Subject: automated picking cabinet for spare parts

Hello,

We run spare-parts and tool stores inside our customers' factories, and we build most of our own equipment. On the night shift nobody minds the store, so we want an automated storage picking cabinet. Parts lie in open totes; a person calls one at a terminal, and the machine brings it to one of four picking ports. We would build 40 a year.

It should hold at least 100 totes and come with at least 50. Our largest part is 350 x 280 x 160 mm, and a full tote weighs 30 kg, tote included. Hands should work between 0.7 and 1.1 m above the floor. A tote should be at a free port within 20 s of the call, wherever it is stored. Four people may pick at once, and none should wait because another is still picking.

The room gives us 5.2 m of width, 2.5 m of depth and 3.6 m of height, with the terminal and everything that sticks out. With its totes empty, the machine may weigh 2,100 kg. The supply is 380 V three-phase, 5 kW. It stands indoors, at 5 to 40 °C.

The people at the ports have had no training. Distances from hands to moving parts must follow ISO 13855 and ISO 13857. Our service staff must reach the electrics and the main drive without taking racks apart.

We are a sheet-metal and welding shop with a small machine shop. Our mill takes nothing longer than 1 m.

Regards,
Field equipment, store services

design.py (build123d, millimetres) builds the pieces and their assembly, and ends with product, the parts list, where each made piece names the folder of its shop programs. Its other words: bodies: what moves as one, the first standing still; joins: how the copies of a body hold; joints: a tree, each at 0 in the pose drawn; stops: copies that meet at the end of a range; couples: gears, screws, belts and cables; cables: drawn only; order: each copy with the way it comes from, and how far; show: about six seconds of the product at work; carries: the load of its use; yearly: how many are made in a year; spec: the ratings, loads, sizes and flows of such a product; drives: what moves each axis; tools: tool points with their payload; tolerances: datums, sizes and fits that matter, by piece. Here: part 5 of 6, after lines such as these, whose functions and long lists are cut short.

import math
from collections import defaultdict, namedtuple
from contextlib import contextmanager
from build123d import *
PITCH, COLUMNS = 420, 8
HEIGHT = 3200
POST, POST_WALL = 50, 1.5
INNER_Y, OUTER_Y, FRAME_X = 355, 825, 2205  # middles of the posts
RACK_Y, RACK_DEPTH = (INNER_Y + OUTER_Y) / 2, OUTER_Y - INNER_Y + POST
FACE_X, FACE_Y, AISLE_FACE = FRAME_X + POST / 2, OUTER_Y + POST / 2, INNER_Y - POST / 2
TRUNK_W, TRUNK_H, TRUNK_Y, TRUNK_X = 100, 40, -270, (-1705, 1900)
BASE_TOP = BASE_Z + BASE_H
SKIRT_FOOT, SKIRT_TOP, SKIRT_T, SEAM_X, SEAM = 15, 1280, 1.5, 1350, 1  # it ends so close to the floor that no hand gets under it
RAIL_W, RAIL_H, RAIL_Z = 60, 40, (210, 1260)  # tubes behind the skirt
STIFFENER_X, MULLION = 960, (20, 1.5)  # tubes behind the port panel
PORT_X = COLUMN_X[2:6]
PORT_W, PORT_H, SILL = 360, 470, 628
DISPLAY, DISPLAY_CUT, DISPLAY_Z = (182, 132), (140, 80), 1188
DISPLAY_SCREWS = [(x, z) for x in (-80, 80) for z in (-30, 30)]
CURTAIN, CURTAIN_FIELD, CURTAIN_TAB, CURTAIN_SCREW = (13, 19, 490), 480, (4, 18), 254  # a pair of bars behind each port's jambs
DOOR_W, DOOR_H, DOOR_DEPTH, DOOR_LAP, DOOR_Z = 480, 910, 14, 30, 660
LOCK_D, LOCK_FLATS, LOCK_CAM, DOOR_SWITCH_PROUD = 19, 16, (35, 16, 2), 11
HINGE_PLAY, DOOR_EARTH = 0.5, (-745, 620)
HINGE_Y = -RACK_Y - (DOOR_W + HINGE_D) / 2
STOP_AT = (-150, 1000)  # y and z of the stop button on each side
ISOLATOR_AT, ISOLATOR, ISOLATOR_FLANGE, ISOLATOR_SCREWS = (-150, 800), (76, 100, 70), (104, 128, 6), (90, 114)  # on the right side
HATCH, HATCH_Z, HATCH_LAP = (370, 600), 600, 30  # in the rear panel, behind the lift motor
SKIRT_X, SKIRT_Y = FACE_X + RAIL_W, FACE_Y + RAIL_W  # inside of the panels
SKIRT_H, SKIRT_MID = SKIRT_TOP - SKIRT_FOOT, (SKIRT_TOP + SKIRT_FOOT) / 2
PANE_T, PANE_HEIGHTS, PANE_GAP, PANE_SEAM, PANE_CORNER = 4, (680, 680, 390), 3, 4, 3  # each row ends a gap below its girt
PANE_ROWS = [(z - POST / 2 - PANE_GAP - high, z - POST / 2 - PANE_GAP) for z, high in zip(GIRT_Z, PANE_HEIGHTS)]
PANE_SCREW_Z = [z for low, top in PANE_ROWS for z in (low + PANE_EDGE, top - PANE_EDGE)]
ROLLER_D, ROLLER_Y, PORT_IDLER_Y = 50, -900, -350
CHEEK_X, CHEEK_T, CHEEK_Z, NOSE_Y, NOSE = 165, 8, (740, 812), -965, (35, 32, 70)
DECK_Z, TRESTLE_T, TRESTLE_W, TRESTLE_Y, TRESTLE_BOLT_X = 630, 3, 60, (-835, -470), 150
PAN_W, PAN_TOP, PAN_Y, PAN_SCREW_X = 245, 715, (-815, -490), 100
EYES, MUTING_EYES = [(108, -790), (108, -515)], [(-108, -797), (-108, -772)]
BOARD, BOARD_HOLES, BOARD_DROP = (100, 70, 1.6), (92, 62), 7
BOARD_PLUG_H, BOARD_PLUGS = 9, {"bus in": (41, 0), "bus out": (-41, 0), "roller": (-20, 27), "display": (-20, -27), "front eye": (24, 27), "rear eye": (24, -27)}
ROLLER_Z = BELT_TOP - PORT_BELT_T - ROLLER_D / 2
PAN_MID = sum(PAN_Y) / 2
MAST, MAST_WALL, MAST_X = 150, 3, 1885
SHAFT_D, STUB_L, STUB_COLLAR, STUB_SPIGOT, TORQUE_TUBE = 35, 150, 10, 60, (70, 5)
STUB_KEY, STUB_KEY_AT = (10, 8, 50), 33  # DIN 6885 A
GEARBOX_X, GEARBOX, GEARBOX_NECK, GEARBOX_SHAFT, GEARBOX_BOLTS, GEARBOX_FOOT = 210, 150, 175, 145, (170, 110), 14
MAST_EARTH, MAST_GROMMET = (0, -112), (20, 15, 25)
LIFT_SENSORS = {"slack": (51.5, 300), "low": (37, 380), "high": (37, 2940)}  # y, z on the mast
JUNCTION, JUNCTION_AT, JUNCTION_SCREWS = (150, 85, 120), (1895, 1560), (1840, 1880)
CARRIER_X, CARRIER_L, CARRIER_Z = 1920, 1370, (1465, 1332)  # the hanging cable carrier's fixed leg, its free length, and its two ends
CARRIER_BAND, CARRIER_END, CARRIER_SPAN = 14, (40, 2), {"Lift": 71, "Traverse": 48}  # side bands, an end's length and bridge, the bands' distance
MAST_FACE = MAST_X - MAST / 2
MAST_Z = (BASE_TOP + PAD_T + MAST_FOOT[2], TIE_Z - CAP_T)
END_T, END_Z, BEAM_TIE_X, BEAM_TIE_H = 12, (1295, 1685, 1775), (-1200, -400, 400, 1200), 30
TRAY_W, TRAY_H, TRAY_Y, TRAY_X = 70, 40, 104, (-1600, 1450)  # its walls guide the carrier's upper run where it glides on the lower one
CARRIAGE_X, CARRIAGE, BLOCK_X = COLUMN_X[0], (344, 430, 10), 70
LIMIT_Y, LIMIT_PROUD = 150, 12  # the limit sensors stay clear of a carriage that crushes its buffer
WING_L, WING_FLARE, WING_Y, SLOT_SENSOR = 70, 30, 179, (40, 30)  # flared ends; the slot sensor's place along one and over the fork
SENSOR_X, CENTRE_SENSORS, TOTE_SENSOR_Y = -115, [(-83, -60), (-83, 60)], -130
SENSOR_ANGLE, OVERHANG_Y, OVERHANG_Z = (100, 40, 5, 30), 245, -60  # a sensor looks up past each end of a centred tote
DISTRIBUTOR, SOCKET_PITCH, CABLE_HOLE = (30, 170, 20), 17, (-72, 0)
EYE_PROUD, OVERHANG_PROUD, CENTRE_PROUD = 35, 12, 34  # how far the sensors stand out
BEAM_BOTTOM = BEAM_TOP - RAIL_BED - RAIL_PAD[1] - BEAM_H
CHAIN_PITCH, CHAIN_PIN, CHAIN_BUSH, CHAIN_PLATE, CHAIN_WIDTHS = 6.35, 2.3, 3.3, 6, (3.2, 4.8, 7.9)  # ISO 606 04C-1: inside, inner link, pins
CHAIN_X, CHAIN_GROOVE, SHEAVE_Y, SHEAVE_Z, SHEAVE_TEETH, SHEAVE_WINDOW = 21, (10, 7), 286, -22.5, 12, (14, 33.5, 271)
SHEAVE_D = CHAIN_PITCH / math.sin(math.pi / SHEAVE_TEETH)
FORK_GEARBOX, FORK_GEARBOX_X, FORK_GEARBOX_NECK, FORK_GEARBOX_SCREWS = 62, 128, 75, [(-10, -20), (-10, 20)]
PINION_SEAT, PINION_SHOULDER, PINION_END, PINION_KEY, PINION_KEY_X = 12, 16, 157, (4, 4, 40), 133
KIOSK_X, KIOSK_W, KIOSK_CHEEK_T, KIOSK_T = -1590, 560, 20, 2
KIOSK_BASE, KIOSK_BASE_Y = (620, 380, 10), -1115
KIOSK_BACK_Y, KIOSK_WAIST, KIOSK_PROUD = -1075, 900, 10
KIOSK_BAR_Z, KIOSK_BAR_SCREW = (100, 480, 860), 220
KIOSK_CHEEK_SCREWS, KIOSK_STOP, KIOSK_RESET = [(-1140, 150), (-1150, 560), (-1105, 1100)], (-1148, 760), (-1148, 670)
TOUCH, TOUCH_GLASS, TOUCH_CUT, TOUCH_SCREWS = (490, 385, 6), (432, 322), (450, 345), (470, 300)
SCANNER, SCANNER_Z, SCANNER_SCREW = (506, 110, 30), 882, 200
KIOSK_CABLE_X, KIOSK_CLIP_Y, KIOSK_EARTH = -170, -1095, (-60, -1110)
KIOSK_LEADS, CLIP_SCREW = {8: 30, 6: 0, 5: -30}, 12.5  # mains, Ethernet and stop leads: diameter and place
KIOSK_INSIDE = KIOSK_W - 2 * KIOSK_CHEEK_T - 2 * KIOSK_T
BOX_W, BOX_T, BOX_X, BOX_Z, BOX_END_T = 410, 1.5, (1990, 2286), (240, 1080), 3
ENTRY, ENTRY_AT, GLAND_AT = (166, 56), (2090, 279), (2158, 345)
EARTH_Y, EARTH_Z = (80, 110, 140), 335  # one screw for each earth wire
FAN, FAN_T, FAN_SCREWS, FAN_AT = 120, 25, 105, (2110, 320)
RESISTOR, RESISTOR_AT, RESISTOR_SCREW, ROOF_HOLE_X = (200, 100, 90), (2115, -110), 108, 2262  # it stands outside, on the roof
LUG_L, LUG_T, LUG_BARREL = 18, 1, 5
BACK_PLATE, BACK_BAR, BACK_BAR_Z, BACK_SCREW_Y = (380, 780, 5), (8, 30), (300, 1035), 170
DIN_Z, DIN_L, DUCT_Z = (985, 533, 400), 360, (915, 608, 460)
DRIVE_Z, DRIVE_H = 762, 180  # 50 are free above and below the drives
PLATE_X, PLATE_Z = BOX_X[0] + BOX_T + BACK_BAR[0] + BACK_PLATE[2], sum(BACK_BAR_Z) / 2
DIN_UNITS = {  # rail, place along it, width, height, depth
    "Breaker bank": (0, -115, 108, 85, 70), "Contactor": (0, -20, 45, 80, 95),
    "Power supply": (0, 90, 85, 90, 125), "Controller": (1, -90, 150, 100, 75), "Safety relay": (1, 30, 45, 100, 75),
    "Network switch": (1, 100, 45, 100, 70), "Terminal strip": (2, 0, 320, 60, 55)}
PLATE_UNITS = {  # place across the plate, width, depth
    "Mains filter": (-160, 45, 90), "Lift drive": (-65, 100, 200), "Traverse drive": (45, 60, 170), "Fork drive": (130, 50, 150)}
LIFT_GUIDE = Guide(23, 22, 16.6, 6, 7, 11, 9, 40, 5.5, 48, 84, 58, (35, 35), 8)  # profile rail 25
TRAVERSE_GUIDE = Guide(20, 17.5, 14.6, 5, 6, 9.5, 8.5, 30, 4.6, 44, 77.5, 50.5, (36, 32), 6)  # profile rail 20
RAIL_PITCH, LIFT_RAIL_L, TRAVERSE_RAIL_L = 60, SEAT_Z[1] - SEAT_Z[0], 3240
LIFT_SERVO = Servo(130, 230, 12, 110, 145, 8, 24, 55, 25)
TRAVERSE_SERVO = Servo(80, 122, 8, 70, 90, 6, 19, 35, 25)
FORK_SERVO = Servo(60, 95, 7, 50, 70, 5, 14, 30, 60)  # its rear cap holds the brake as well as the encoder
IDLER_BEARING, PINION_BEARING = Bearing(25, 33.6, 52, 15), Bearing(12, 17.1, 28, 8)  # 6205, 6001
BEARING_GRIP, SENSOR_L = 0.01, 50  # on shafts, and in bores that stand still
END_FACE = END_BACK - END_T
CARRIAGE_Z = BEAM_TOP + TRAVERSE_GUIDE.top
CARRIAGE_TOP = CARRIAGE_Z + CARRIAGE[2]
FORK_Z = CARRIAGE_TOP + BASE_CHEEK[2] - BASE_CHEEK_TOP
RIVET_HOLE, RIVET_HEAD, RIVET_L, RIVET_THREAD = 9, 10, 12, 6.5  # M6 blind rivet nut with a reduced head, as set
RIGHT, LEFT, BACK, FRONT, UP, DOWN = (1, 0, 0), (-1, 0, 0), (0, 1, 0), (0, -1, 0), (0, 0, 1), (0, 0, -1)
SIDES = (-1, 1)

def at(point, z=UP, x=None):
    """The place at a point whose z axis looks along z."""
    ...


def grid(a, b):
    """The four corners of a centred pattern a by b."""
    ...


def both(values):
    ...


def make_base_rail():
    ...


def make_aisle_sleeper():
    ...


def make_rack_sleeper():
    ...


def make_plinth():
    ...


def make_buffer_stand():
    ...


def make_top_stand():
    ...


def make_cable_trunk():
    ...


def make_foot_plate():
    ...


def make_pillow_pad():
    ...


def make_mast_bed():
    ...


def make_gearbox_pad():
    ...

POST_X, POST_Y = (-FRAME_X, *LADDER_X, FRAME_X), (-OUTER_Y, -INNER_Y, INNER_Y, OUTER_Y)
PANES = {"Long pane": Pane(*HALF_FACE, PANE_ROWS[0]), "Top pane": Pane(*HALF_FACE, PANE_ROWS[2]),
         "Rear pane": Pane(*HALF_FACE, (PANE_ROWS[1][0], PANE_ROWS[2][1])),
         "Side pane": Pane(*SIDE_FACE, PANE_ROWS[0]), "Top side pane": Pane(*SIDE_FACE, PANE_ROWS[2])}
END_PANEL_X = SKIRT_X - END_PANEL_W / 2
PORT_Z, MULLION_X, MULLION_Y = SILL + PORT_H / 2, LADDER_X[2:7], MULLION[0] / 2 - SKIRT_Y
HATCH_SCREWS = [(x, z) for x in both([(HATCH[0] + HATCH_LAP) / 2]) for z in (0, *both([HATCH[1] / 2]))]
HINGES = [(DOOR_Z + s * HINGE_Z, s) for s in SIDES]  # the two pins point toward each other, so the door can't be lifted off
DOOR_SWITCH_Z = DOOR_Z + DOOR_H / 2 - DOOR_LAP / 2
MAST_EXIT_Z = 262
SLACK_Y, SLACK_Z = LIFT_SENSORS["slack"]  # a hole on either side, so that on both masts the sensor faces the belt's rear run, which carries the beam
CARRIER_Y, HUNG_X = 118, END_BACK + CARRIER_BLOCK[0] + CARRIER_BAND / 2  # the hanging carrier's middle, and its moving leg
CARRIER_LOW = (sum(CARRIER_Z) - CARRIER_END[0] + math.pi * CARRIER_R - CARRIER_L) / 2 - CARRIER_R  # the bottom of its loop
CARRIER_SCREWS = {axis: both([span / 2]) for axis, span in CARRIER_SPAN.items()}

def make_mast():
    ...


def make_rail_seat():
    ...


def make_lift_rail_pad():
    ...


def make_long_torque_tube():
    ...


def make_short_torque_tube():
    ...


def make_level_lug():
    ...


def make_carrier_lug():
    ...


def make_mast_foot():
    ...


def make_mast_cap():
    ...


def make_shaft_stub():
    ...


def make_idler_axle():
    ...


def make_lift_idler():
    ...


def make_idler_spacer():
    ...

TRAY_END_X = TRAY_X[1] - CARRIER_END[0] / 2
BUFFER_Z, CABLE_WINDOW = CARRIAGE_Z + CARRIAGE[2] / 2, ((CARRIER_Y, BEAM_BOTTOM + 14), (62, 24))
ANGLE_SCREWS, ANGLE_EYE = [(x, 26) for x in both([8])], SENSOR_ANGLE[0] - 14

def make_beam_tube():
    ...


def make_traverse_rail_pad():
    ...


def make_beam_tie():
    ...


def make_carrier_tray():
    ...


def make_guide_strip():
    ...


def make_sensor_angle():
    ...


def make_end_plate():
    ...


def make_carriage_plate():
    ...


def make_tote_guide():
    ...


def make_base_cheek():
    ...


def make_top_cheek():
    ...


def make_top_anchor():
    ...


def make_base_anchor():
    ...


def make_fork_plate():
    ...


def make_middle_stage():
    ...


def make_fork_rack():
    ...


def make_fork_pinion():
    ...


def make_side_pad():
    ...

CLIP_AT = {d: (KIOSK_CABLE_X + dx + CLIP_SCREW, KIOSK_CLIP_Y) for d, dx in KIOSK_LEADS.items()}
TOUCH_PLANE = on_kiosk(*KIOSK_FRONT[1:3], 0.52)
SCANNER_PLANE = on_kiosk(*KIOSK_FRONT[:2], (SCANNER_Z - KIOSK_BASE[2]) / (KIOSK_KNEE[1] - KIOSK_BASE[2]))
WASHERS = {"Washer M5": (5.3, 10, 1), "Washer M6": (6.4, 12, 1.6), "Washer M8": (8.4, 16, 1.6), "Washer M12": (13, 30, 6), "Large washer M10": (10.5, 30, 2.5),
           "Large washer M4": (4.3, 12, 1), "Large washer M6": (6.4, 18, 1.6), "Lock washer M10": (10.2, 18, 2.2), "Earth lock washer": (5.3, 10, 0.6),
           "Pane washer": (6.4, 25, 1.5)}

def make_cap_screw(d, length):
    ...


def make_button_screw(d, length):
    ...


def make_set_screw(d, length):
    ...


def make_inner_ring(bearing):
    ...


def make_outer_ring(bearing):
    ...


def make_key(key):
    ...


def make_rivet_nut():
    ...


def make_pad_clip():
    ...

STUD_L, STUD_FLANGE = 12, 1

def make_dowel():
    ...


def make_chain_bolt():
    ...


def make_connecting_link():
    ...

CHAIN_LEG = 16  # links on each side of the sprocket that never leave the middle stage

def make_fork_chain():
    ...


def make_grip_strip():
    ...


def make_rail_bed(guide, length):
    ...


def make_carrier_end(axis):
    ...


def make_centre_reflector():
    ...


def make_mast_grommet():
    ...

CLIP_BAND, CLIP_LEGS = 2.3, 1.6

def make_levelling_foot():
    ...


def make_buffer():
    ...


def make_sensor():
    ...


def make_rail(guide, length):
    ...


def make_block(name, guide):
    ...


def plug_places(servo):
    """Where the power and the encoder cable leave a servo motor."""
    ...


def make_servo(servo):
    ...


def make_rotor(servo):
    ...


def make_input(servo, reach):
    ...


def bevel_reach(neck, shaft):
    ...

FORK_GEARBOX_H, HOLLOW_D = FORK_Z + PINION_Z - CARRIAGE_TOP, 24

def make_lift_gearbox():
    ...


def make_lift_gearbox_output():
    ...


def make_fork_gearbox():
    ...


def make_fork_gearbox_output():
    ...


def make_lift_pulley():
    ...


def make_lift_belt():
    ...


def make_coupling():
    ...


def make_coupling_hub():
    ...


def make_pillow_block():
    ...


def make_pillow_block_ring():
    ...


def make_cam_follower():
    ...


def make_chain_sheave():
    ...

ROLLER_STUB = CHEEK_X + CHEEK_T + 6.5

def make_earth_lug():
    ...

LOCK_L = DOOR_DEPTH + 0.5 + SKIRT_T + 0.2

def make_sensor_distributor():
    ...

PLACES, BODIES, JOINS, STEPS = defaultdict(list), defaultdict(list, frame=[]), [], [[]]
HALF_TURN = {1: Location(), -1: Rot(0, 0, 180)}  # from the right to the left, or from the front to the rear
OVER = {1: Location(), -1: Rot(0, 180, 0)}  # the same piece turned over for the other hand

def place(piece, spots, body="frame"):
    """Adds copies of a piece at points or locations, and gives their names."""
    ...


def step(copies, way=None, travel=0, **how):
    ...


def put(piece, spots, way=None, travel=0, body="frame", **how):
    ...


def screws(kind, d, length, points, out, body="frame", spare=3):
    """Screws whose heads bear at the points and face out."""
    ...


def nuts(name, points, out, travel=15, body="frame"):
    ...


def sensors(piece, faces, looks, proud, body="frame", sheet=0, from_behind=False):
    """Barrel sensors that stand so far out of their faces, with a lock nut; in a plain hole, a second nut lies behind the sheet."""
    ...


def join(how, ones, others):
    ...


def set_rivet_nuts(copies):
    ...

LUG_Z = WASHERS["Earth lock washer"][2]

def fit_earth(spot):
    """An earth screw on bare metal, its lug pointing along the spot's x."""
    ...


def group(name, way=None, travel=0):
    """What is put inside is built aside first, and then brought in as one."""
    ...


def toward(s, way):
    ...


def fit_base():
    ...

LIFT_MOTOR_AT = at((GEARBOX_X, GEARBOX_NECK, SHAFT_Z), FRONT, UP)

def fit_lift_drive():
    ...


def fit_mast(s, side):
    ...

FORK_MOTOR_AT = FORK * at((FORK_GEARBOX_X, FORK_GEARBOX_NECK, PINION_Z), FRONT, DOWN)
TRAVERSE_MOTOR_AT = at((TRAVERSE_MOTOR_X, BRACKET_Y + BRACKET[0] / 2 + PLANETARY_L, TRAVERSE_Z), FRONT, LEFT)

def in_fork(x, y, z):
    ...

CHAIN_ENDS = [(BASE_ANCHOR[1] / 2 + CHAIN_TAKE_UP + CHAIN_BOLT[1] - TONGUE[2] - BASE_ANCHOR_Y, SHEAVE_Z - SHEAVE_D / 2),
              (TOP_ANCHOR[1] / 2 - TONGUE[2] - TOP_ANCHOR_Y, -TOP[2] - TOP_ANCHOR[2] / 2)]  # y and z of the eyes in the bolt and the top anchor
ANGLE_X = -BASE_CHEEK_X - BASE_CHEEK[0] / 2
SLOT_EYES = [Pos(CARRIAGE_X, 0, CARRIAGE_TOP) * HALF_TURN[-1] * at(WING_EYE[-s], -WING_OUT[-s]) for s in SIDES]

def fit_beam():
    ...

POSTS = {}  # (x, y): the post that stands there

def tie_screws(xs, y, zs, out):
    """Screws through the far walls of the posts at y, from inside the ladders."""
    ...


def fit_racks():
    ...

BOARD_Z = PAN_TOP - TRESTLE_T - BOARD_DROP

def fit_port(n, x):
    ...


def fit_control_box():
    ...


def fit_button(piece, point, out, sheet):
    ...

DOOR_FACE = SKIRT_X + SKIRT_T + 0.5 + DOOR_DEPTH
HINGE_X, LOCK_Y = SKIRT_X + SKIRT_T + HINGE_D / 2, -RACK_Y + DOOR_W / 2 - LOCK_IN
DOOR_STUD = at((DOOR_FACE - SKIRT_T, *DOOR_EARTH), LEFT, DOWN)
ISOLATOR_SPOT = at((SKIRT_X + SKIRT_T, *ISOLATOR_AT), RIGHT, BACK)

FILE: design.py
def fit_side_skirt(s, side):
    out, inward, door, lock = toward(s, RIGHT), toward(s, LEFT), f"{side} door", f"{side} lock"
    lower, upper = (Pos(s * HINGE_X, HINGE_Y, z) for z, _ in HINGES)
    with group(f"{side} skirt", out, 200):
        panel = put("Isolator panel" if s > 0 else "Side panel", [at((s * (SKIRT_X + SKIRT_T / 2) - SKIRT_T / 2, 0, SKIRT_MID), RIGHT, BACK)])
        rails = put("Side skirt rail", [HALF_TURN[s] * Pos(FACE_X + RAIL_W / 2, 0, z) for z in RAIL_Z], inward, 30)
        join("weld", panel, rails + put("Hinge pin half", [lower * HALF_TURN[s]], out, 30))
        set_rivet_nuts(rails)
        fit_button("Stop button", (s * (SKIRT_X + SKIRT_T), *STOP_AT), out, SKIRT_T)
        sensors("Door switch", [(s * (SKIRT_X + SKIRT_T), -RACK_Y, DOOR_SWITCH_Z)], out, DOOR_SWITCH_PROUD, sheet=SKIRT_T)
        with group(door, UP, 25):
            leaf = put("Service door", [at((s * DOOR_FACE, -RACK_Y, DOOR_Z), inward, BACK)], body=door)
            join("weld", leaf, put("Hinge socket half", [lower, upper * OVER[-1]], FRONT, 30, door))
            if s > 0:
                join("weld", leaf, put("Earth stud", [DOOR_STUD], LEFT, 20, door))
                for piece, z in (("Earth lug", 0), ("Earth lock washer", LUG_T), ("Nut M5", LUG_T + LUG_Z)):
                    put(piece, [DOOR_STUD * Pos(0, 0, STUD_FLANGE + z)], LEFT, 15, door)
        join("weld", panel, put("Hinge pin half", [Pos(0, 0, HINGE_PLAY) * upper * HALF_TURN[s] * Rot(180, 0, 0)], UP, 25))
        if s > 0:
            step(place("Isolator", [ISOLATOR_SPOT]) + place("Isolator knob", [ISOLATOR_SPOT], "isolator"), out, ISOLATOR[2] + 10)
            screws("Button", 4, 6, [(SKIRT_X, ISOLATOR_AT[0] + y, ISOLATOR_AT[1] + z) for y, z in grid(*ISOLATOR_SCREWS)], inward)
        spot = at((s * DOOR_FACE, LOCK_Y, DOOR_Z), out, BACK)
        step(place("Lock barrel", [spot], door) + place("Lock plug", [spot], lock), out, 30)
        nuts("Lock nut", [(s * (DOOR_FACE - SKIRT_T), LOCK_Y, DOOR_Z)], inward, 30, door)
        put("Lock tongue", [spot * Pos(0, 0, -LOCK_L)], inward, 20, lock)
        back = Vector(s * (DOOR_FACE - LOCK_L - LOCK_CAM[2]), LOCK_Y, DOOR_Z)
        nuts("Large washer M4", [back], inward, 5, lock)
        screws("Button", 4, 8, [back + Vector(inward) * WASHERS["Large washer M4"][2]], inward, lock)
    heads = [at((s * (FACE_X - POST_WALL), y, z), inward) for y in POST_Y for z in RAIL_Z]
    put("Cap screw M6x16", heads, path=[list(toward(100, inward)), [0, 0, HEIGHT]])


CURTAIN_BACK = (PITCH - MULLION[0]) / 2


def fit_port_guards(panel):
    """Each port's own light curtain, receiver on the left and sender on the right, and the trim on its top edge."""
    put("Light curtain", [Pos(x + s * CURTAIN_BACK, MULLION_Y, PORT_Z) * HALF_TURN[s] for x in PORT_X for s in SIDES], BACK, 40)
    for piece, s, bare in (("Cap screw M4x35", -1, MULLION_X[0]), ("Nyloc nut M4", 1, MULLION_X[-1])):
        faces = [x + s * (MULLION[0] / 2 + (0 if x == bare else CURTAIN_TAB[0])) for x in MULLION_X]
        put(piece, [at((x, MULLION_Y, PORT_Z + dz), toward(s, RIGHT)) for x in faces for dz in both([CURTAIN_SCREW])], toward(s, RIGHT), 40)
    join("clamp", panel, put("Edge trim", [(x, -SKIRT_Y - SKIRT_T / 2, SILL + PORT_H) for x in PORT_X], DOWN, 15))


def fit_skirt():
    for s, name in ((1, "Port panel"), (-1, "Rear panel")):
        turn, out, inward = HALF_TURN[s], toward(s, FRONT), toward(s, BACK)
        upright = lambda x: turn * at((x, -SKIRT_Y, SKIRT_MID), FRONT, RIGHT)
        with group(name.lower(), out, 100):
            panel = put(name, [upright(0)])
            rails = put("Long skirt rail", [turn * Pos(0, -FACE_Y - RAIL_W / 2, z) for z in RAIL_Z], inward, 30)
            stiffeners = put("Stiffener", [turn * Pos(k * STIFFENER_X, -FACE_Y - RAIL_W / 2, sum(RAIL_Z) / 2) * HALF_TURN[k] for k in SIDES], inward, 80)
            join("weld", panel, rails + stiffeners)
            join("weld", rails, stiffeners)
            set_rivet_nuts(rails)
            if s > 0:
                join("weld", panel + rails, put("Mullion", [(x, MULLION_Y, sum(RAIL_Z) / 2) for x in MULLION_X], inward, 80))
                fit_port_guards(panel)
                put("Port display", [at((x, -SKIRT_Y - SKIRT_T, DISPLAY_Z), FRONT, RIGHT) for x in PORT_X], FRONT, 40)
                screws("Button", 4, 8, [(x + dx, -SKIRT_Y, DISPLAY_Z + dz) for x in PORT_X for dx, dz in DISPLAY_SCREWS], BACK)
            else:
                set_rivet_nuts(panel)
                put("Hatch cover", [at((GEARBOX_X, SKIRT_Y + SKIRT_T, HATCH_Z), BACK, RIGHT)], BACK, 30)
                screws("Button", 6, 16, [(GEARBOX_X + x, SKIRT_Y + 2 * SKIRT_T, HATCH_Z + z) for x, z in HATCH_SCREWS], BACK)
        for k in SIDES:
            with group(f"end panel {s:+} {k:+}", out, 100):
                panel = put("End panel", [upright(k * END_PANEL_X)])
                rails = put("Short skirt rail", [turn * Pos(k * END_PANEL_X, -FACE_Y - RAIL_W / 2, z) * OVER[k] for z in RAIL_Z], inward, 30)
                join("weld", panel, rails)
                set_rivet_nuts(rails)
        tie_screws(POST_X, -s * OUTER_Y, RAIL_Z, inward)
    for s, side in zip(SIDES, ("left", "right")):
        fit_side_skirt(s, side)


def fit_panes(out, reach, posts, rows, hands):
    """One side's guards, row by row. Their screws are tightened to 2 N m, with no thread lock, which would craze the panes."""
    on_post = lambda x, y, z, proud=0: Vector(x, y, z) + Vector(out) * (POST / 2 + proud)
    for x, y in posts:
        join("crimp", [POSTS[x, y]], put("Rivet nut", [at(on_post(x, y, z), out) for z in PANE_SCREW_Z], out, RIVET_L + 3))
    face = at(Vector(out) * (reach + PANE_T / 2), out, Vector(UP).cross(Vector(out)))
    for name, (low, _) in zip(rows, PANE_ROWS):
        top = low + PANES[name].row[1] - PANES[name].row[0]
        seats = [(x, y, z) for x, y in posts for z in PANE_SCREW_Z if low < z < top]
        put(name, [face * Pos(0, low) * OVER[k] for k in hands], out, RAIL_W + 10)
        nuts("Pane washer", [on_post(*seat, PANE_T) for seat in seats], out, 5)
        put("Pane screw", [at(on_post(*seat, PANE_T + WASHERS["Pane washer"][2]), out) for seat in seats], out, 23)


def fit_guards():
    for s, rows in ((-1, ("Long pane", "Long pane", "Top pane")), (1, ("Long pane", "Rear pane"))):
        fit_panes(toward(s, BACK), FACE_Y, [(x, s * OUTER_Y) for x in POST_X], rows, SIDES)
        fit_panes(toward(s, RIGHT), FACE_X, [(s * FRAME_X, y) for y in POST_Y], ("Side pane", "Side pane", "Top side pane"), [1])


KIOSK = Pos(KIOSK_X, 0, 0)


def fit_kiosk():
    half = KIOSK_INSIDE / 2
    upright = lambda x: at((KIOSK_X + x, 0, 0), RIGHT, BACK)
    with group("kiosk", FRONT, 300):
        base = put("Kiosk base", [(KIOSK_X, KIOSK_BASE_Y, 0)])
        sides = put("Kiosk stop side", [upright(-half - KIOSK_T)], UP, 30) + put("Kiosk side", [upright(half)], UP, 30)
        join("weld", sides, base + put("Kiosk front", [KIOSK], FRONT, 300))
        join("weld", sides, put("Kiosk bar", [(KIOSK_X, KIOSK_BACK_Y - KIOSK_T / 2 - 2.5, z) for z in KIOSK_BAR_Z], BACK, 50))
        for piece, point in (("Stop button", KIOSK_STOP), ("Reset button", KIOSK_RESET)):
            fit_button(piece, (KIOSK_X - half - KIOSK_T, *point), LEFT, KIOSK_T)
        for s, name, x in ((-1, "Kiosk stop cheek", -KIOSK_W / 2), (1, "Kiosk cheek", half + KIOSK_T)):
            put(name, [upright(x)], toward(s, RIGHT), 50)
            screws("Button", 5, 12, [(KIOSK_X + s * half, y, z) for y, z in KIOSK_CHEEK_SCREWS], toward(s, LEFT))
        for names, plane, points, length in ((("Touch panel", "Touch glass"), TOUCH_PLANE, grid(*TOUCH_SCREWS), 6), (("Scanner bar",), SCANNER_PLANE, [(x, 0) for x in both([SCANNER_SCREW])], 8)):
            spot = KIOSK * plane.location
            step([place(name, [spot])[0] for name in names], tuple(plane.z_dir), 60)
            screws("Button", 4, length, [tuple((spot * Pos(x, y, -KIOSK_T)).position) for x, y in points], tuple(-plane.z_dir))
        join("glue", ["Touch glass-1"], ["Touch panel-1"])
        for d, (x, y) in CLIP_AT.items():
            put(f"Cable clip {d}", [(KIOSK_X + x, y, KIOSK_BASE[2])], BACK, 100)
        screws("Button", 5, 10, [(KIOSK_X + x, y, KIOSK_BASE[2] + CLIP_LEGS) for x, y in CLIP_AT.values()], UP)
        fit_earth(KIOSK * Pos(*KIOSK_EARTH, KIOSK_BASE[2]))
        put("Kiosk back", [KIOSK], BACK, 100)
        screws("Button", 5, 8, [(KIOSK_X + x, KIOSK_BACK_Y + KIOSK_T / 2, z) for x in both([KIOSK_BAR_SCREW]) for z in KIOSK_BAR_Z], BACK)


def lay_out():
    fit_base()
    fit_lift_drive()
    for s, side in zip(SIDES, ("left", "right")):
        fit_mast(s, side)
    fit_beam()
    fit_racks()
    for n, x in enumerate(PORT_X, 1):
        fit_port(n, x)
    fit_control_box()
    fit_skirt()
    fit_guards()
    fit_kiosk()


def copies(name, piece):
    return [spot * piece for spot in PLACES[name]]


lay_out()


# ======== Cables
# Rails
#   400 V, 3 phases, 16 A: mains lead 5 x 2.5 mm2 -> lockable isolator on the right side -> breakers -> contactor -> filter -> the three servo drives
#   230 V, 6 A: breakers -> terminal strip -> kiosk lead 3 x 1.5 mm2 -> touch panel PC, whose USB gives the scanner 5 V
#   24 V, 20 A: power supply -> controller, safety relay, network switch and terminal strip; its fuse terminals feed
#     the port bus with 10 A through the contactor's fourth pole, the drives' logic and brakes with 4 A, and sensors, curtains and fan with 2 A each
#   earth: the mains lead's core and a second wire of the same section -> back plate, each on its own screw -> terminal strip
#     -> mast foot, control box door, and with the kiosk lead -> kiosk base; each motor cable has its earth core
#   5 V, 0.1 A: a regulator on each port board, for its own logic
# Motors
#   lift, 27 A peak: lift drive -> 4 x 2.5 mm2 with the brake pair from the drive's brake output; encoder cable -> lift drive
#   traverse, 8 A peak, and fork, 4.5 A peak, each with its brake pair: their drives -> junction box -> carriers -> 4 x 1 and 4 x 0.75 mm2; encoders alike
#   port rollers, 2.1 A, with Hall encoders, their drivers held to 2.5 N m and to 250 mm/s on the belt: port board -> roller lead; the boards hang on the port bus, 2.5 mm2 and RS-485
#   the fork drive limits its torque to the rated one when the fork jams, and the traverse drive slows down over the last 300 at each end
#   lift drive -> braking resistor on the box's roof, with the pair of its thermal switch
# Inputs
#   lift limits and slack belt sensors -> terminal strip -> controller
#   traverse limits, and the carriage's distributor with slot, tote, overhang and centre sensors -> junction box -> bus -> controller
#; touch panel PC -> Ethernet -> network switch -> controller
#   three stop buttons and two door switches, in two channels -> terminal strip -> safety relay, which has the drives stop,
#     then takes their torque off, drops the three brakes and opens the contactor; only the kiosk's reset button arms it again
#   two muting sensors a port -> its curtain's receiver; the four receivers and the four senders in cascade -> terminal strip -> safety relay
# Port guards
#   each curtain watches its whole opening, 125 in front of the fork's tip and 109 with the fork on its stops; the beams that the conveyor hides are taught as blanked
#   a tote that comes from inside mutes only its own port, and only the beams up to its rim
#   lift and fork drives report their safe positions to the safety relay, and it selects their speed limits, over the two thick yellow leads
#   below the third level, the fork drive keeps to PORT_SPEEDS in the PORT_ZONES toward the front, either way; while the fork is out there,
#     the lift drive keeps to the last of these speeds, and the traverse stands on its brake with its torque off; overspeed is an emergency stop
#   1 past its full stroke toward the front, the fork drive's safe position takes its torque off and drops its brake at once
#   a hand in a curtain stops all three axes, from the last zone's speed within 50 ms (ISO 13855), and their brakes hold them until it is out;
#     the controller sees the stop on the motion bus, and stops the rollers of all four ports too; displays go on
#   above the skirt, screwed panes close all four sides; the way in for service is through the two switched doors

POWER, FEEDBACK, SIGNAL, MAINS, EARTH = "#e06a1b rubber", "#3c8a4a rubber", "#55585d rubber", "black rubber", "#9bb522 rubber"
CABLES = []


def rounded(corners, radius):
    """Points and directions along straight runs whose corners are bent at the radius, or as wide as the runs allow."""
    corners = [Vector(c) for c in corners]
    runs = [b - a for a, b in zip(corners, corners[1:])]
    ways = [run.normalized() for run in runs]
    wants = [0, *[radius * math.tan(math.radians(a.get_angle(b)) / 2) for a, b in zip(ways, ways[1:])], 0]
    fits = [min(1, 0.97 * run.length / max(a + b, 1)) for run, a, b in zip(runs, wants, wants[1:])]
    points = [(corners[0], ways[0])]
    for k in range(1, len(runs)):
        cut = wants[k] * min(fits[k - 1], fits[k])
        points += [(corners[k] - ways[k - 1] * cut, ways[k - 1]), (corners[k] + ways[k] * cut, ways[k])]
    return points + [(corners[-1], ways[-1])]


def cable(d, finish, bend=None, **legs):
    """A cable along the corners that it has on each body."""
    through = [[body.replace("_", " "), [round(v, 1) for v in point], [round(v, 3) for v in way]]
               for body, corners in legs.items() for point, way in rounded(corners, bend or 4.5 * d)]
    CABLES.append({"d": d, "finish": finish, "through": through})


def terminal(name, number, high=False):
    """A terminal or plug in the control box, and the height of the duct that serves it."""
    if name in PLATE_UNITS:
        y, _, depth = PLATE_UNITS[name]
        return (PLATE_X + depth + 6, y - RACK_Y, DRIVE_Z + 62 - 12 * number), DUCT_Z[0]
    row, y, w, h, depth = DIN_UNITS[name]
    y += 18 * (number - (max(2, w // 18) - 1) / 2)
    return (PLATE_X + 1 + 0.75 * depth, y - RACK_Y, DIN_Z[row] + (0.375 if high else -0.375) * h), DUCT_Z[2 if row == 1 and not high else row]


def wire_panel():
    top, strip = lambda name, k: terminal(name, k, True), lambda k: terminal("Terminal strip", k, True)
    drives = [f"{axis} drive" for axis in ("Lift", "Traverse", "Fork")]
    links = [(5, MAINS, terminal("Breaker bank", 2), terminal("Contactor", 0)), (4, MAINS, terminal("Breaker bank", 3), terminal("Power supply", 0)),
             (4, MAINS, terminal("Breaker bank", 4), strip(0)), (5, MAINS, terminal("Contactor", 1), terminal("Mains filter", 0)),
             *[(5, MAINS, terminal("Mains filter", 1), terminal(drive, 0)) for drive in drives],
             *[(4, "blue rubber", terminal("Power supply", k), end) for k, end in ((1, top("Controller", 0)), (2, top("Safety relay", 0)), (2, top("Network switch", 0)), (3, strip(2)))],
             *[(4, "blue rubber", strip(3), terminal(drive, 4)) for drive in drives],
             *[(4, "blue rubber", strip(4 + k), terminal("Contactor", k)) for k in (0, 1)],
             *[(4, FEEDBACK, a, b) for a, b in ((top("Controller", 2), terminal("Lift drive", 1)), (terminal("Lift drive", 1), terminal("Traverse drive", 1)),
                                                (terminal("Traverse drive", 1), terminal("Fork drive", 1)), (top("Controller", 4), top("Network switch", 1)),
                                                (terminal("Network switch", 1), strip(16)))],
             (3, "yellow rubber", top("Safety relay", 1), terminal("Contactor", 1)),
             *[(d, "yellow rubber", top("Safety relay", 1), terminal(drive, 2)) for d, drive in zip((5, 3, 5), drives)],
             (5, SIGNAL, terminal("Controller", 3), strip(7)), (5, "yellow rubber", terminal("Safety relay", 0), strip(12))]
    for k, (d, finish, (a, duct_a), (b, duct_b)) in enumerate(links):
        x, side, dz = PLATE_X + 12 + 3 * (k % 8), BACK_PLATE[0] / 2 + 6 - RACK_Y, 4 * (k % 3 - 1)
        lead = lambda p, z: [p, (p[0] + 22, p[1], p[2]), (p[0] + 22, p[1], z + dz), (x, p[1], z + dz)]
        across = [] if duct_a == duct_b else [(x, side, duct_a + dz), (x, side, duct_b + dz)]
        cable(d, finish, bend=3.4 * d, frame=lead(a, duct_a) + across + lead(b, duct_b)[::-1])
    (x, y, z), _ = terminal("Lift drive", 5)
    roof, resistor_z = RESISTOR_AT[1] - RACK_Y, BOX_Z[1] + RESISTOR[2] / 2
    cable(7, MAINS, frame=[(x, y, z), (ROOF_HOLE_X, y, z), (ROOF_HOLE_X, roof, z + 150), (ROOF_HOLE_X, roof, resistor_z), (RESISTOR_AT[0] + RESISTOR[0] / 2, roof, resistor_z)])
    for number, dx in ((1, 0), (3, 5)):  # the fan's 24 V and 0 V
        (x, y, z), _ = terminal("Terminal strip", number)
        fan = (FAN_AT[0] + dx, BOX_T + FAN_T - BOX_W / 2 - RACK_Y, FAN_AT[1] + FAN / 2 - 1)
        cable(3, "blue rubber", frame=[(x, y, z), (fan[0], y, z), (fan[0], fan[1] + 20, fan[2]), fan])


def wire_mains():
    (gland_x, gland_z), (middle, high) = GLAND_AT, ISOLATOR_AT
    port = lambda dy, z: [(gland_x, middle + dy, z), (SKIRT_X - 35, middle + dy, z), (SKIRT_X - 35, middle + dy, high - ISOLATOR[1] / 2)]
    lug_x, lug_z = PLATE_X + LUG_Z + LUG_BARREL / 2, EARTH_Z - LUG_L
    to_lug = lambda k, x: [(x, EARTH_Y[k] - RACK_Y, lug_z - 17), (lug_x, EARTH_Y[k] - RACK_Y, lug_z - 17), (lug_x, EARTH_Y[k] - RACK_Y, lug_z)]
    (x, y, z), _ = terminal("Breaker bank", 0)
    cable(13, MAINS, frame=[(gland_x, SKIRT_Y, 7), (gland_x, middle + 20, 7), *port(20, 620)])
    cable(13, MAINS, frame=[*port(-20, 620)[::-1], (gland_x, middle - 20, gland_z), (gland_x, y, gland_z), (gland_x, y, z), (x + 2, y, z)])
    back = gland_x - 25  # the mains lead's earth core leaves its sheath at the breakers, and runs back to its earth screw
    cable(4, EARTH, frame=[(x + 2, y, z), (back, y, z), (back, y + 30, 400), (back, y + 30, lug_z - 17), *to_lug(0, back)])
    lane = ENTRY_AT[0] + 72
    cable(4, EARTH, frame=[(lane - 20, SKIRT_Y, 2), (lane - 20, -250, 2), (lane - 20, -250, 200), (lane, -280, ENTRY_AT[1]), (lane, -420, ENTRY_AT[1]), *to_lug(2, lane - 40)])
    (x, y, z), _ = terminal("Terminal strip", 14)
    cable(4, EARTH, frame=[(x, y, z), (x + 30, y, z), *to_lug(1, x + 30)])
    (x, y, z), _ = terminal("Terminal strip", 2)
    lug = (DOOR_STUD * Pos(LUG_L, 0, STUD_FLANGE + LUG_BARREL / 2)).position
    rise, loop = BOX_X[1] - 50, BOX_Z[0] + 30  # the door's earth lead hangs in a loop, which lets the door open fully
    cable(4, EARTH, frame=[(x, y, z), (x + 30, y, z), (x + 30, y, loop), (rise, lug.Y, loop), (rise, lug.Y, z)], right_door=[lug - Vector(0, 0, 30), lug])


def from_strip(k, y):
    """From the terminal strip through the entry window, on lane k of it, as far as y."""
    x, z, rise = PLATE_X + 12 + 9 * (k % 4), ENTRY_AT[1] - 17 + 9 * (k // 4), 60 * (k // 4) - 130 - RACK_Y
    return [(x, rise, DIN_Z[2] - DIN_UNITS["Terminal strip"][3] / 2), (x, rise, z), (x, y, z)]


def from_drive(axis, encoder, k, y):
    """From a servo drive's motor or encoder plug through the entry window, as far as y."""
    middle, w, depth = PLATE_UNITS[f"{axis} drive"]
    x, across, z = PLATE_X + depth + 6, middle - RACK_Y + (0.1 if encoder else -0.1) * w, DRIVE_Z - (0 if encoder else 50)
    lane, low = ENTRY_AT[0] - 14 + 15 * k, ENTRY_AT[1]
    return [(x, across, z), (x + 55, across, z), (x + 55, across, low), (lane, across, low), (lane, y, low)]


def along_trunk(k, x):
    """From the terminal strip along the base trunk as far as x; lanes 7 to 15 go this way."""
    y = TRUNK_Y - 40 + 10 * (k - 7)
    start = from_strip(k, y)
    return [*start, (TRUNK_X[1] + 60, y, start[-1][2]), (TRUNK_X[1] - 40, y, BASE_TOP + 7), (x, y, BASE_TOP + 7)], y


def wire_frame():
    tail, outer, clear = MAST_FACE + SENSOR_L - 16, MAST_X + MAST / 2, BASE_TOP + 75
    for k, (y, z) in enumerate(LIFT_SENSORS.values()):
        lane = 5 * (k - 1)
        cable(4, SIGNAL, frame=from_strip(k, lane) + [(outer - 30 - 12 * k, lane, MAST_EXIT_Z), (tail + 25, y, z), (tail, y, z)])
    x, y, z = MAST_X + MAST_EARTH[0] + LUG_L, MAST_EARTH[1], MAST_Z[0] + LUG_Z + LUG_BARREL / 2
    start = from_strip(3, y)
    cable(4, EARTH, frame=start + [(x + 18, y, start[-1][2]), (x + 18, y, z), (x, y, z)])
    switch, button = SKIRT_X + SKIRT_T + DOOR_SWITCH_PROUD - SENSOR_L, SKIRT_X + SKIRT_T - 48
    for k, y, end in ((4, -300, (switch, -RACK_Y, DOOR_SWITCH_Z)), (5, STOP_AT[0], (button, *STOP_AT))):
        start = from_strip(k, y)
        over = [(start[0][0], v, end[2]) for v in dict.fromkeys((y, end[1]))]
        cable(5, "yellow rubber", frame=start + over + [end])
    for k, x, end in ((13, 60 - FRAME_X, (-switch, -RACK_Y, DOOR_SWITCH_Z)), (14, 15 - FRAME_X, (-button, *STOP_AT))):
        start, y = along_trunk(k, -MAST_X)
        cable(5, "yellow rubber", frame=start + [(-MAST_X - 100, y, clear), (x, y, clear), (x, end[1], clear), (x, *end[1:]), end])
    start, y = along_trunk(15, -MAST_FACE)
    cable(4, SIGNAL, frame=start + [(-outer, y, MAST_EXIT_Z), (-outer - 60, y, MAST_EXIT_Z), (-outer - 60, 0, MAST_EXIT_Z), (30 - outer, 0, MAST_EXIT_Z), (-tail - 25, SLACK_Y, SLACK_Z), (-tail, SLACK_Y, SLACK_Z)])
    for k, (d, finish, plug) in enumerate(zip((12, 8), (POWER, FEEDBACK), plug_places(LIFT_SERVO))):
        x, y, z = (LIFT_MOTOR_AT * Pos(*plug)).position
        lane, low, rise = 255 + 25 * k, BASE_TOP + 7, x + 115 + 15 * k
        start = from_drive("Lift", k, k, lane)
        cable(d, finish, frame=start + [(outer + 20, lane, ENTRY_AT[1]), (MAST_FACE, lane, low), (rise, lane, low), (rise, y, z + 56), (x, y, z + 56), (x, y, z)])

def wire_kiosk():
    on = lambda plane, *point: tuple((KIOSK * plane.location * Pos(*point)).position)
    socket_at = lambda x: [on(TOUCH_PLANE, x, -TOUCH_CUT[1] / 2 - 55, -28), on(TOUCH_PLANE, x, 2 - TOUCH_CUT[1] / 2, -28)]
    for k, finish, (d, dx) in zip((10, 11, 12), (MAINS, FEEDBACK, "yellow rubber"), KIOSK_LEADS.items()):
        x, (y, z), low = KIOSK_X + KIOSK_CABLE_X + dx, KIOSK_STOP, KIOSK_BASE[2] + CLIP_BAND + d / 2
        start, lane = along_trunk(k, x)
        end = socket_at(KIOSK_CABLE_X + dx) if dx >= 0 else [(KIOSK_X - KIOSK_INSIDE / 2 - KIOSK_T + 48, y, z)]
        cable(d, finish, frame=start + [(x, lane, low), (x, y, low), (x, y, z)] + end)
    tail = KIOSK_X - KIOSK_INSIDE / 2 - KIOSK_T + 48  # the stop lead has a pair for the reset button
    cable(4, "yellow rubber", frame=[(tail, *KIOSK_STOP), (tail + 20, *KIOSK_STOP), (tail + 20, *KIOSK_RESET), (tail, *KIOSK_RESET)])
    x, y, low = KIOSK_X + KIOSK_EARTH[0] + LUG_L, KIOSK_EARTH[1], KIOSK_BASE[2] + LUG_Z + LUG_BARREL / 2
    cable(3, EARTH, frame=socket_at(KIOSK_CABLE_X + KIOSK_LEADS[8] + 8)[::-1] + [(x + 20, y, KIOSK_STOP[1]), (x + 20, y, low), (x, y, low)])
    cable(4, SIGNAL, frame=[on(SCANNER_PLANE, 0, 0, 0), on(SCANNER_PLANE, 0, 0, -40)] + socket_at(0))


def wire_ports():
    def plug(x, name, low):
        dx, dy = BOARD_PLUGS[name]
        return [(x + dx, PAN_MID - dy, BOARD_Z - BOARD[2] - BOARD_PLUG_H), (x + dx, PAN_MID - dy, low)]

    under, behind, display = DECK_Z - 70, -FACE_Y - 12, 12 - SKIRT_Y
    end = plug(PORT_X[-1], "bus in", BASE_TOP + 85)
    start, y = along_trunk(8, end[0][0])
    cable(8, SIGNAL, frame=start + [(end[0][0], y, end[1][2])] + end[::-1])
    for x, before in zip(PORT_X, PORT_X[1:]):
        cable(8, SIGNAL, frame=plug(before, "bus out", under) + plug(x, "bus in", under)[::-1])
    for x in PORT_X:
        for name, (dx, y) in zip(("front eye", "rear eye"), EYES):
            cable(4, SIGNAL, frame=[(x + dx, y, PAN_TOP + EYE_PROUD - SENSOR_L), (x + dx, y, DECK_Z + 20)] + plug(x, name, DECK_Z + 20)[::-1])
        start, side, drop = plug(x, "roller", under - 15), x + ROLLER_STUB + 2.5, ROLLER_Y + 30  # an angled plug keeps the lead out of the curtain
        cable(5, MAINS, frame=start + [(start[0][0], drop, under - 15), (side, drop, under - 15), (side, drop, ROLLER_Z), (side, ROLLER_Y, ROLLER_Z)])
        start, side = plug(x, "display", under - 30), x - PITCH / 2
        cable(5, SIGNAL, frame=start + [(start[0][0], behind, under - 30), (side, behind, under - 30), (side, behind, DISPLAY_Z),
                                        (side + 70, display, DISPLAY_Z), (x + 2 - DISPLAY_CUT[0] / 2, display, DISPLAY_Z)])


def wire_curtains():
    back, behind, clear = MULLION_Y + CURTAIN[1] / 2, -FACE_Y - 18, BASE_TOP + 75
    lead = lambda x, z, low: [(x, back, z), (x, behind, z), (x, behind, low)]
    for k, s in ((7, 1), (9, -1)):
        bars, low = [x + s * (CURTAIN_BACK - CURTAIN[0] / 2) for x in PORT_X], SILL - 128 + 8 * s
        start, y = along_trunk(k, bars[-1] - s * 70)
        cable(5, "yellow rubber", frame=start + [(start[-1][0], y, clear), (start[-1][0], behind, clear), (start[-1][0], behind, low)] + lead(bars[-1], SILL + 10, low)[::-1])
        for x, before in zip(bars, bars[1:]):
            cable(5, "yellow rubber", frame=lead(before, SILL + 20, low + 30) + lead(x, SILL + 10, low + 30)[::-1])
    for x in PORT_X:
        for k, (dx, y) in enumerate(MUTING_EYES):
            z, side, bar = DECK_Z + 42 - 8 * k, x - CHEEK_X + 15, x - CURTAIN_BACK + CURTAIN[0] / 2
            cable(3, "yellow rubber", frame=[(x + dx, y, PAN_TOP + EYE_PROUD - SENSOR_L), (x + dx, y, z), (side, y, z), (side, behind - 5, z), (bar, behind - 5, z), (bar, back, z)])


def wire_beam():
    box_z, (middle, level), tray = JUNCTION_AT[1] - JUNCTION[2] / 2, CABLE_WINDOW[0], BEAM_BOTTOM + BEAM_TIE_H + 2 + CARRIER_BAND / 2
    fixed, moving, loop_z, loop_x, half = CARRIER_X, HUNG_X, CARRIER_LOW, CARRIAGE_X - 170, CARRIER_END[0] / 2
    upper, under = CARRIAGE_Z - CARRIER_BAND / 2, CARRIAGE_Z - 15
    lanes = [middle + 8 * (k - 3) for k in range(7)]
    hang = lambda y: [(fixed, y, box_z), (fixed, y, loop_z), (moving, y, loop_z), (moving, y, loop_z + 100)]
    enter = lambda y: [(moving, y, level - 70), (moving, y, level)]
    lie = lambda y: enter(y) + [(TRAY_X[1] + 110, y, level), (TRAY_X[1] + 30, y, tray), (TRAY_X[1] - 2 * half, y, tray)]
    curl = lambda y: [(loop_x + 70, y, tray), (loop_x, y, tray), (loop_x, y, upper)]
    for k, (axis, encoder, d) in enumerate((("Traverse", 0, 8), ("Traverse", 1, 6), ("Fork", 0, 8), ("Fork", 1, 6)), 2):
        start = from_drive(axis, encoder, k, -150)
        cable(d, FEEDBACK if encoder else POWER, frame=start + [(fixed + 30, 75 + 12 * k, z) for z in (700, box_z)])
    cable(6, SIGNAL, frame=from_strip(6, 87) + [(fixed + 30, 87, z) for z in (800, box_z)])
    for y in (CARRIER_Y + dy for dy in CARRIER_SCREWS["Lift"]):
        cable(CARRIER_BAND, "black plastic", bend=72, frame=[(fixed, y, CARRIER_Z[0] - half), *hang(y)[1:]], beam=[(moving, y, CARRIER_Z[1] - 2 * half), (moving, y, CARRIER_Z[1] - half)])
    for y in (TRAY_Y + dy for dy in CARRIER_SCREWS["Traverse"]):
        cable(CARRIER_BAND, "black plastic", bend=52, beam=[(TRAY_END_X - half, y, tray), (TRAY_END_X - half - 3, y, tray)], carriage=curl(y) + [(CARRIAGE_X - half, y, upper)])
    for d, finish, y, plug in zip((8, 6), (POWER, FEEDBACK), lanes[4:], plug_places(TRAVERSE_SERVO)):
        x, py, z = (TRAVERSE_MOTOR_AT * Pos(*plug)).position
        cable(d, finish, frame=hang(y), beam=enter(y) + [(x - 55, y, level), (x - 55, py, z), (x, py, z)])
    for d, finish, y, plug in zip((8, 6), (POWER, FEEDBACK), lanes[1:], plug_places(FORK_SERVO)):
        x, py, z = (FORK_MOTOR_AT * Pos(*plug)).position
        cable(d, finish, frame=hang(y), beam=lie(y), carriage=curl(y) + [(CARRIAGE_X + half + 12, y, upper), (x - 45, py, under), (x, py, under), (x, py, z)])
    x, y, z, turn = CARRIAGE_X + CABLE_HOLE[0] + 6, lanes[0], CARRIAGE_TOP + 14, CARRIAGE_X + half + 45
    cable(6, SIGNAL, frame=hang(y), beam=lie(y), carriage=curl(y) + [(turn, y, upper), (turn, 0, under), (x, 0, under), (x, 0, z), (CARRIAGE_X + SENSOR_X + DISTRIBUTOR[0] / 2, 0, z)])
    tail, y = END_FACE - LIMIT_PROUD + SENSOR_L, lanes[6]  # the left limit sensor's lead is tied along the outside of the tray
    cable(4, SIGNAL, frame=hang(y), beam=lie(y) + [(TRAY_X[0] - 20, y, tray), (TRAY_X[0] - 70, y, level), (-moving, y, level), (-moving, LIMIT_Y, BUFFER_Z), (-tail, LIMIT_Y, BUFFER_Z)])
    cable(4, SIGNAL, frame=hang(lanes[3]), beam=enter(lanes[3]) + [(moving, LIMIT_Y, BUFFER_Z), (tail, LIMIT_Y, BUFFER_Z)])


def wire_carriage():
    x, top = CARRIAGE_X + SENSOR_X, CARRIAGE_TOP + DISTRIBUTOR[2] + 6
    socket_at = lambda k, z: [(x, k * SOCKET_PITCH / 2, z), (x, k * SOCKET_PITCH / 2, top)]
    low = CARRIAGE_TOP + CENTRE_PROUD - SENSOR_L
    for k, (dx, y), (hx, hy) in zip((-1, 1, -3), (*CENTRE_SENSORS, (SENSOR_X, TOTE_SENSOR_Y)), ((-4, -9), (-4, 9), (-11, -3))):
        hole = (CARRIAGE_X + CABLE_HOLE[0] + hx, CABLE_HOLE[1] + hy)
        cable(4, SIGNAL, carriage=[(CARRIAGE_X + dx, y, low), (CARRIAGE_X + dx, y, low - 20), (*hole, low - 20), (*hole, top + 25), *socket_at(k, top + 25)])
    for s, spot in zip(SIDES, SLOT_EYES):
        tail = in_fork(ANGLE_X - ANGLE_EYE, s * OVERHANG_Y, OVERHANG_Z + OVERHANG_PROUD - SENSOR_L)
        cable(4, SIGNAL, carriage=[tail, (*tail[:2], top + 20), *socket_at(7 * s, top + 20)])
        tail, out, under = (spot * Pos(0, 0, -SENSOR_L)).position, (spot * Pos(0, 0, -SENSOR_L - 16)).position, FORK_Z - 15
        cable(4, SIGNAL, carriage=[tail, out, (out.X, out.Y, under), (x - 35, s * (WING_Y + 16), under), (x - 35, s * 100, under), *socket_at(5 * s, top + 50)])


def hang_chains():
    """Two roller chains, each from the base round a sprocket of the middle stage to the top stage, double the stroke."""
    (bolt, low), (anchor, eye) = CHAIN_ENDS
    high, leg = SHEAVE_Z + SHEAVE_D / 2, SHEAVE_Y - (CHAIN_LEG + 0.5) * CHAIN_PITCH
    for s in SIDES:
        run = lambda y, z: [in_fork(s * CHAIN_X, s * (y + dy), z) for dy in (0, 5)]
        for body, y, start, end in (("carriage", bolt, low, low), ("top_stage", anchor, eye, high)):
            cable(CHAIN_PLATE - 1, "blackened steel", **{body: run(y + 1.5 * CHAIN_PITCH, start), "middle_stage": run(leg - 5, end)})


for wiring in (wire_panel, wire_mains, wire_frame, wire_kiosk, wire_ports, wire_curtains, wire_beam, wire_carriage, hang_chains):
    wiring()


if __name__ == "__main__":
    assembly = Compound(children=[
        *copies("Base rail", make_base_rail()),  # Base rail
        *copies("Aisle sleeper", make_aisle_sleeper()),  # Aisle sleeper
        *copies("Rack sleeper", make_rack_sleeper()),  # Rack sleeper
        *copies("Foot plate", make_foot_plate()),  # Foot plate
        *copies("Pillow pad", make_pillow_pad()),  # Pillow pad
        *copies("Mast bed", make_mast_bed()),  # Mast bed
        *copies("Buffer stand", make_buffer_stand()),  # Buffer stand
        *copies("Gearbox pad", make_gearbox_pad()),  # Gearbox pad
        *copies("Plinth", make_plinth()),  # Plinth
        *copies("Cable trunk", make_cable_trunk()),  # Cable trunk
        *copies("Rivet nut", make_rivet_nut()),  # Rivet nut
        *copies("Levelling foot", make_levelling_foot()),  # Levelling foot
        *copies("Buffer", make_buffer()),  # Buffer
        *copies("Lift gearbox input", make_input(LIFT_SERVO, bevel_reach(GEARBOX_NECK, SHAFT_D))),  # Lift gearbox input
        *copies("Lift gearbox output", make_lift_gearbox_output()),  # Lift gearbox output
        *copies("Lift gearbox", make_lift_gearbox()),  # Lift gearbox
        *copies("Lift rotor", make_rotor(LIFT_SERVO)),  # Lift rotor
        *copies("Lift motor", make_servo(LIFT_SERVO)),  # Lift motor
        *copies("Coupling", make_coupling()),  # Coupling
        *copies("Coupling hub", make_coupling_hub()),  # Coupling hub
        *copies("Long torque tube", make_long_torque_tube()),  # Long torque tube
        *copies("Shaft stub", make_shaft_stub()),  # Shaft stub
        *copies("Pillow block", make_pillow_block()),  # Pillow block
        *copies("Pillow block ring", make_pillow_block_ring()),  # Pillow block ring
        *copies("Shaft key", make_key(STUB_KEY)),  # Shaft key
        *copies("Lift pulley", make_lift_pulley()),  # Lift pulley
        *copies("Short torque tube", make_short_torque_tube()),  # Short torque tube
        *copies("Mast", make_mast()),  # Mast
        *copies("Rail seat", make_rail_seat()),  # Rail seat
        *copies("Lift rail pad", make_lift_rail_pad()),  # Lift rail pad
        *copies("Mast foot", make_mast_foot()),  # Mast foot
        *copies("Mast cap", make_mast_cap()),  # Mast cap
        *copies("Top stand", make_top_stand()),  # Top stand
        *copies("Mast grommet", make_mast_grommet()),  # Mast grommet
        *copies("Carrier lug", make_carrier_lug()),  # Carrier lug
        *copies("Lift rail bed", make_rail_bed(LIFT_GUIDE, LIFT_RAIL_L)),  # Lift rail bed
        *copies("Lift rail", make_rail(LIFT_GUIDE, LIFT_RAIL_L)),  # Lift rail
        *copies("Lift rail block", make_block("Lift rail block", LIFT_GUIDE)),  # Lift rail block
        *copies("Slack belt sensor", make_sensor()),  # Slack belt sensor
        *copies("Idler axle", make_idler_axle()),  # Idler axle
        *copies("Lift idler", make_lift_idler()),  # Lift idler
        *copies("Idler bearing inner ring", make_inner_ring(IDLER_BEARING)),  # Idler bearing inner ring
        *copies("Idler bearing outer ring", make_outer_ring(IDLER_BEARING)),  # Idler bearing outer ring
        *copies("Idler spacer", make_idler_spacer()),  # Idler spacer
        *copies("Lift belt", make_lift_belt()),  # Lift belt
        *copies("Limit sensor", make_sensor()),  # Limit sensor
        *copies("Earth lug", make_earth_lug()),  # Earth lug
        *copies("Earth screw", make_button_screw(5, 10)),  # Earth screw
        *copies("Beam tube", make_beam_tube()),  # Beam tube
        *copies("Traverse rail pad", make_traverse_rail_pad()),  # Traverse rail pad
        *copies("Beam tie", make_beam_tie()),  # Beam tie
        *copies("Carrier tray", make_carrier_tray()),  # Carrier tray
        *copies("End plate", make_end_plate()),  # End plate
        *copies("Level lug", make_level_lug()),  # Level lug
        *copies("Traverse rail bed", make_rail_bed(TRAVERSE_GUIDE, TRAVERSE_RAIL_L)),  # Traverse rail bed
        *copies("Traverse carrier", make_carrier_end("Traverse")),  # Traverse carrier
        *copies("Traverse carrier end", make_carrier_end("Traverse")),  # Traverse carrier end
        *copies("Traverse rail", make_rail(TRAVERSE_GUIDE, TRAVERSE_RAIL_L)),  # Traverse rail
        *copies("Traverse rail block", make_block("Traverse rail block", TRAVERSE_GUIDE)),  # Traverse rail block
        *copies("Carriage plate", make_carriage_plate()),  # Carriage plate
        *copies("Sensor angle", make_sensor_angle()),  # Sensor angle
        *copies("Slot sensor", make_sensor()),  # Slot sensor
        *copies("Overhang sensor", make_sensor()),  # Overhang sensor
        *copies("Tote sensor", make_sensor()),  # Tote sensor
        *copies("Fork centre sensor", make_sensor()),  # Fork centre sensor
        *copies("Sensor distributor", make_sensor_distributor()),  # Sensor distributor
        *copies("Fork pinion", make_fork_pinion()),  # Fork pinion
        *copies("Base cheek", make_base_cheek()),  # Base cheek
        *copies("Dowel", make_dowel()),  # Dowel
        *copies("Pinion bearing inner ring", make_inner_ring(PINION_BEARING)),  # Pinion bearing inner ring
        *copies("Pinion bearing outer ring", make_outer_ring(PINION_BEARING)),  # Pinion bearing outer ring
        *copies("Cam follower", make_cam_follower()),  # Cam follower
        *copies("Side pad", make_side_pad()),  # Side pad
        *copies("Pad clip", make_pad_clip()),  # Pad clip
        *copies("Fork rack", make_fork_rack()),  # Fork rack
        *copies("Middle stage", make_middle_stage()),  # Middle stage
        *copies("Stop screw", make_cap_screw(4, 8)),  # Stop screw
        *copies("Chain sheave", make_chain_sheave()),  # Chain sheave
        *copies("Base anchor", make_base_anchor()),  # Base anchor
        *copies("Chain bolt", make_chain_bolt()),  # Chain bolt
        *copies("Fork chain", make_fork_chain()),  # Fork chain
        *copies("Connecting link", make_connecting_link()),  # Connecting link
        *copies("Fork plate", make_fork_plate()),  # Fork plate
        *copies("Grip strip", make_grip_strip()),  # Grip strip
        *copies("Top cheek", make_top_cheek()),  # Top cheek
        *copies("Centre reflector", make_centre_reflector()),  # Centre reflector
        *copies("Top anchor", make_top_anchor()),  # Top anchor
        *copies("Stop pin with thread lock", make_set_screw(6, 10)),  # Stop pin with thread lock
        *copies("Pinion key", make_key(PINION_KEY)),  # Pinion key
        *copies("Fork gearbox input", make_input(FORK_SERVO, bevel_reach(FORK_GEARBOX_NECK, HOLLOW_D))),  # Fork gearbox input
        *copies("Fork gearbox output", make_fork_gearbox_output()),  # Fork gearbox output
        *copies("Fork gearbox", make_fork_gearbox()),  # Fork gearbox
        *copies("Fork rotor", make_rotor(FORK_SERVO)),  # Fork rotor
        *copies("Fork motor", make_servo(FORK_SERVO)),  # Fork motor
        *copies("Tote guide", make_tote_guide()),  # Tote guide
        *copies("Guide strip", make_guide_strip()),  # Guide strip
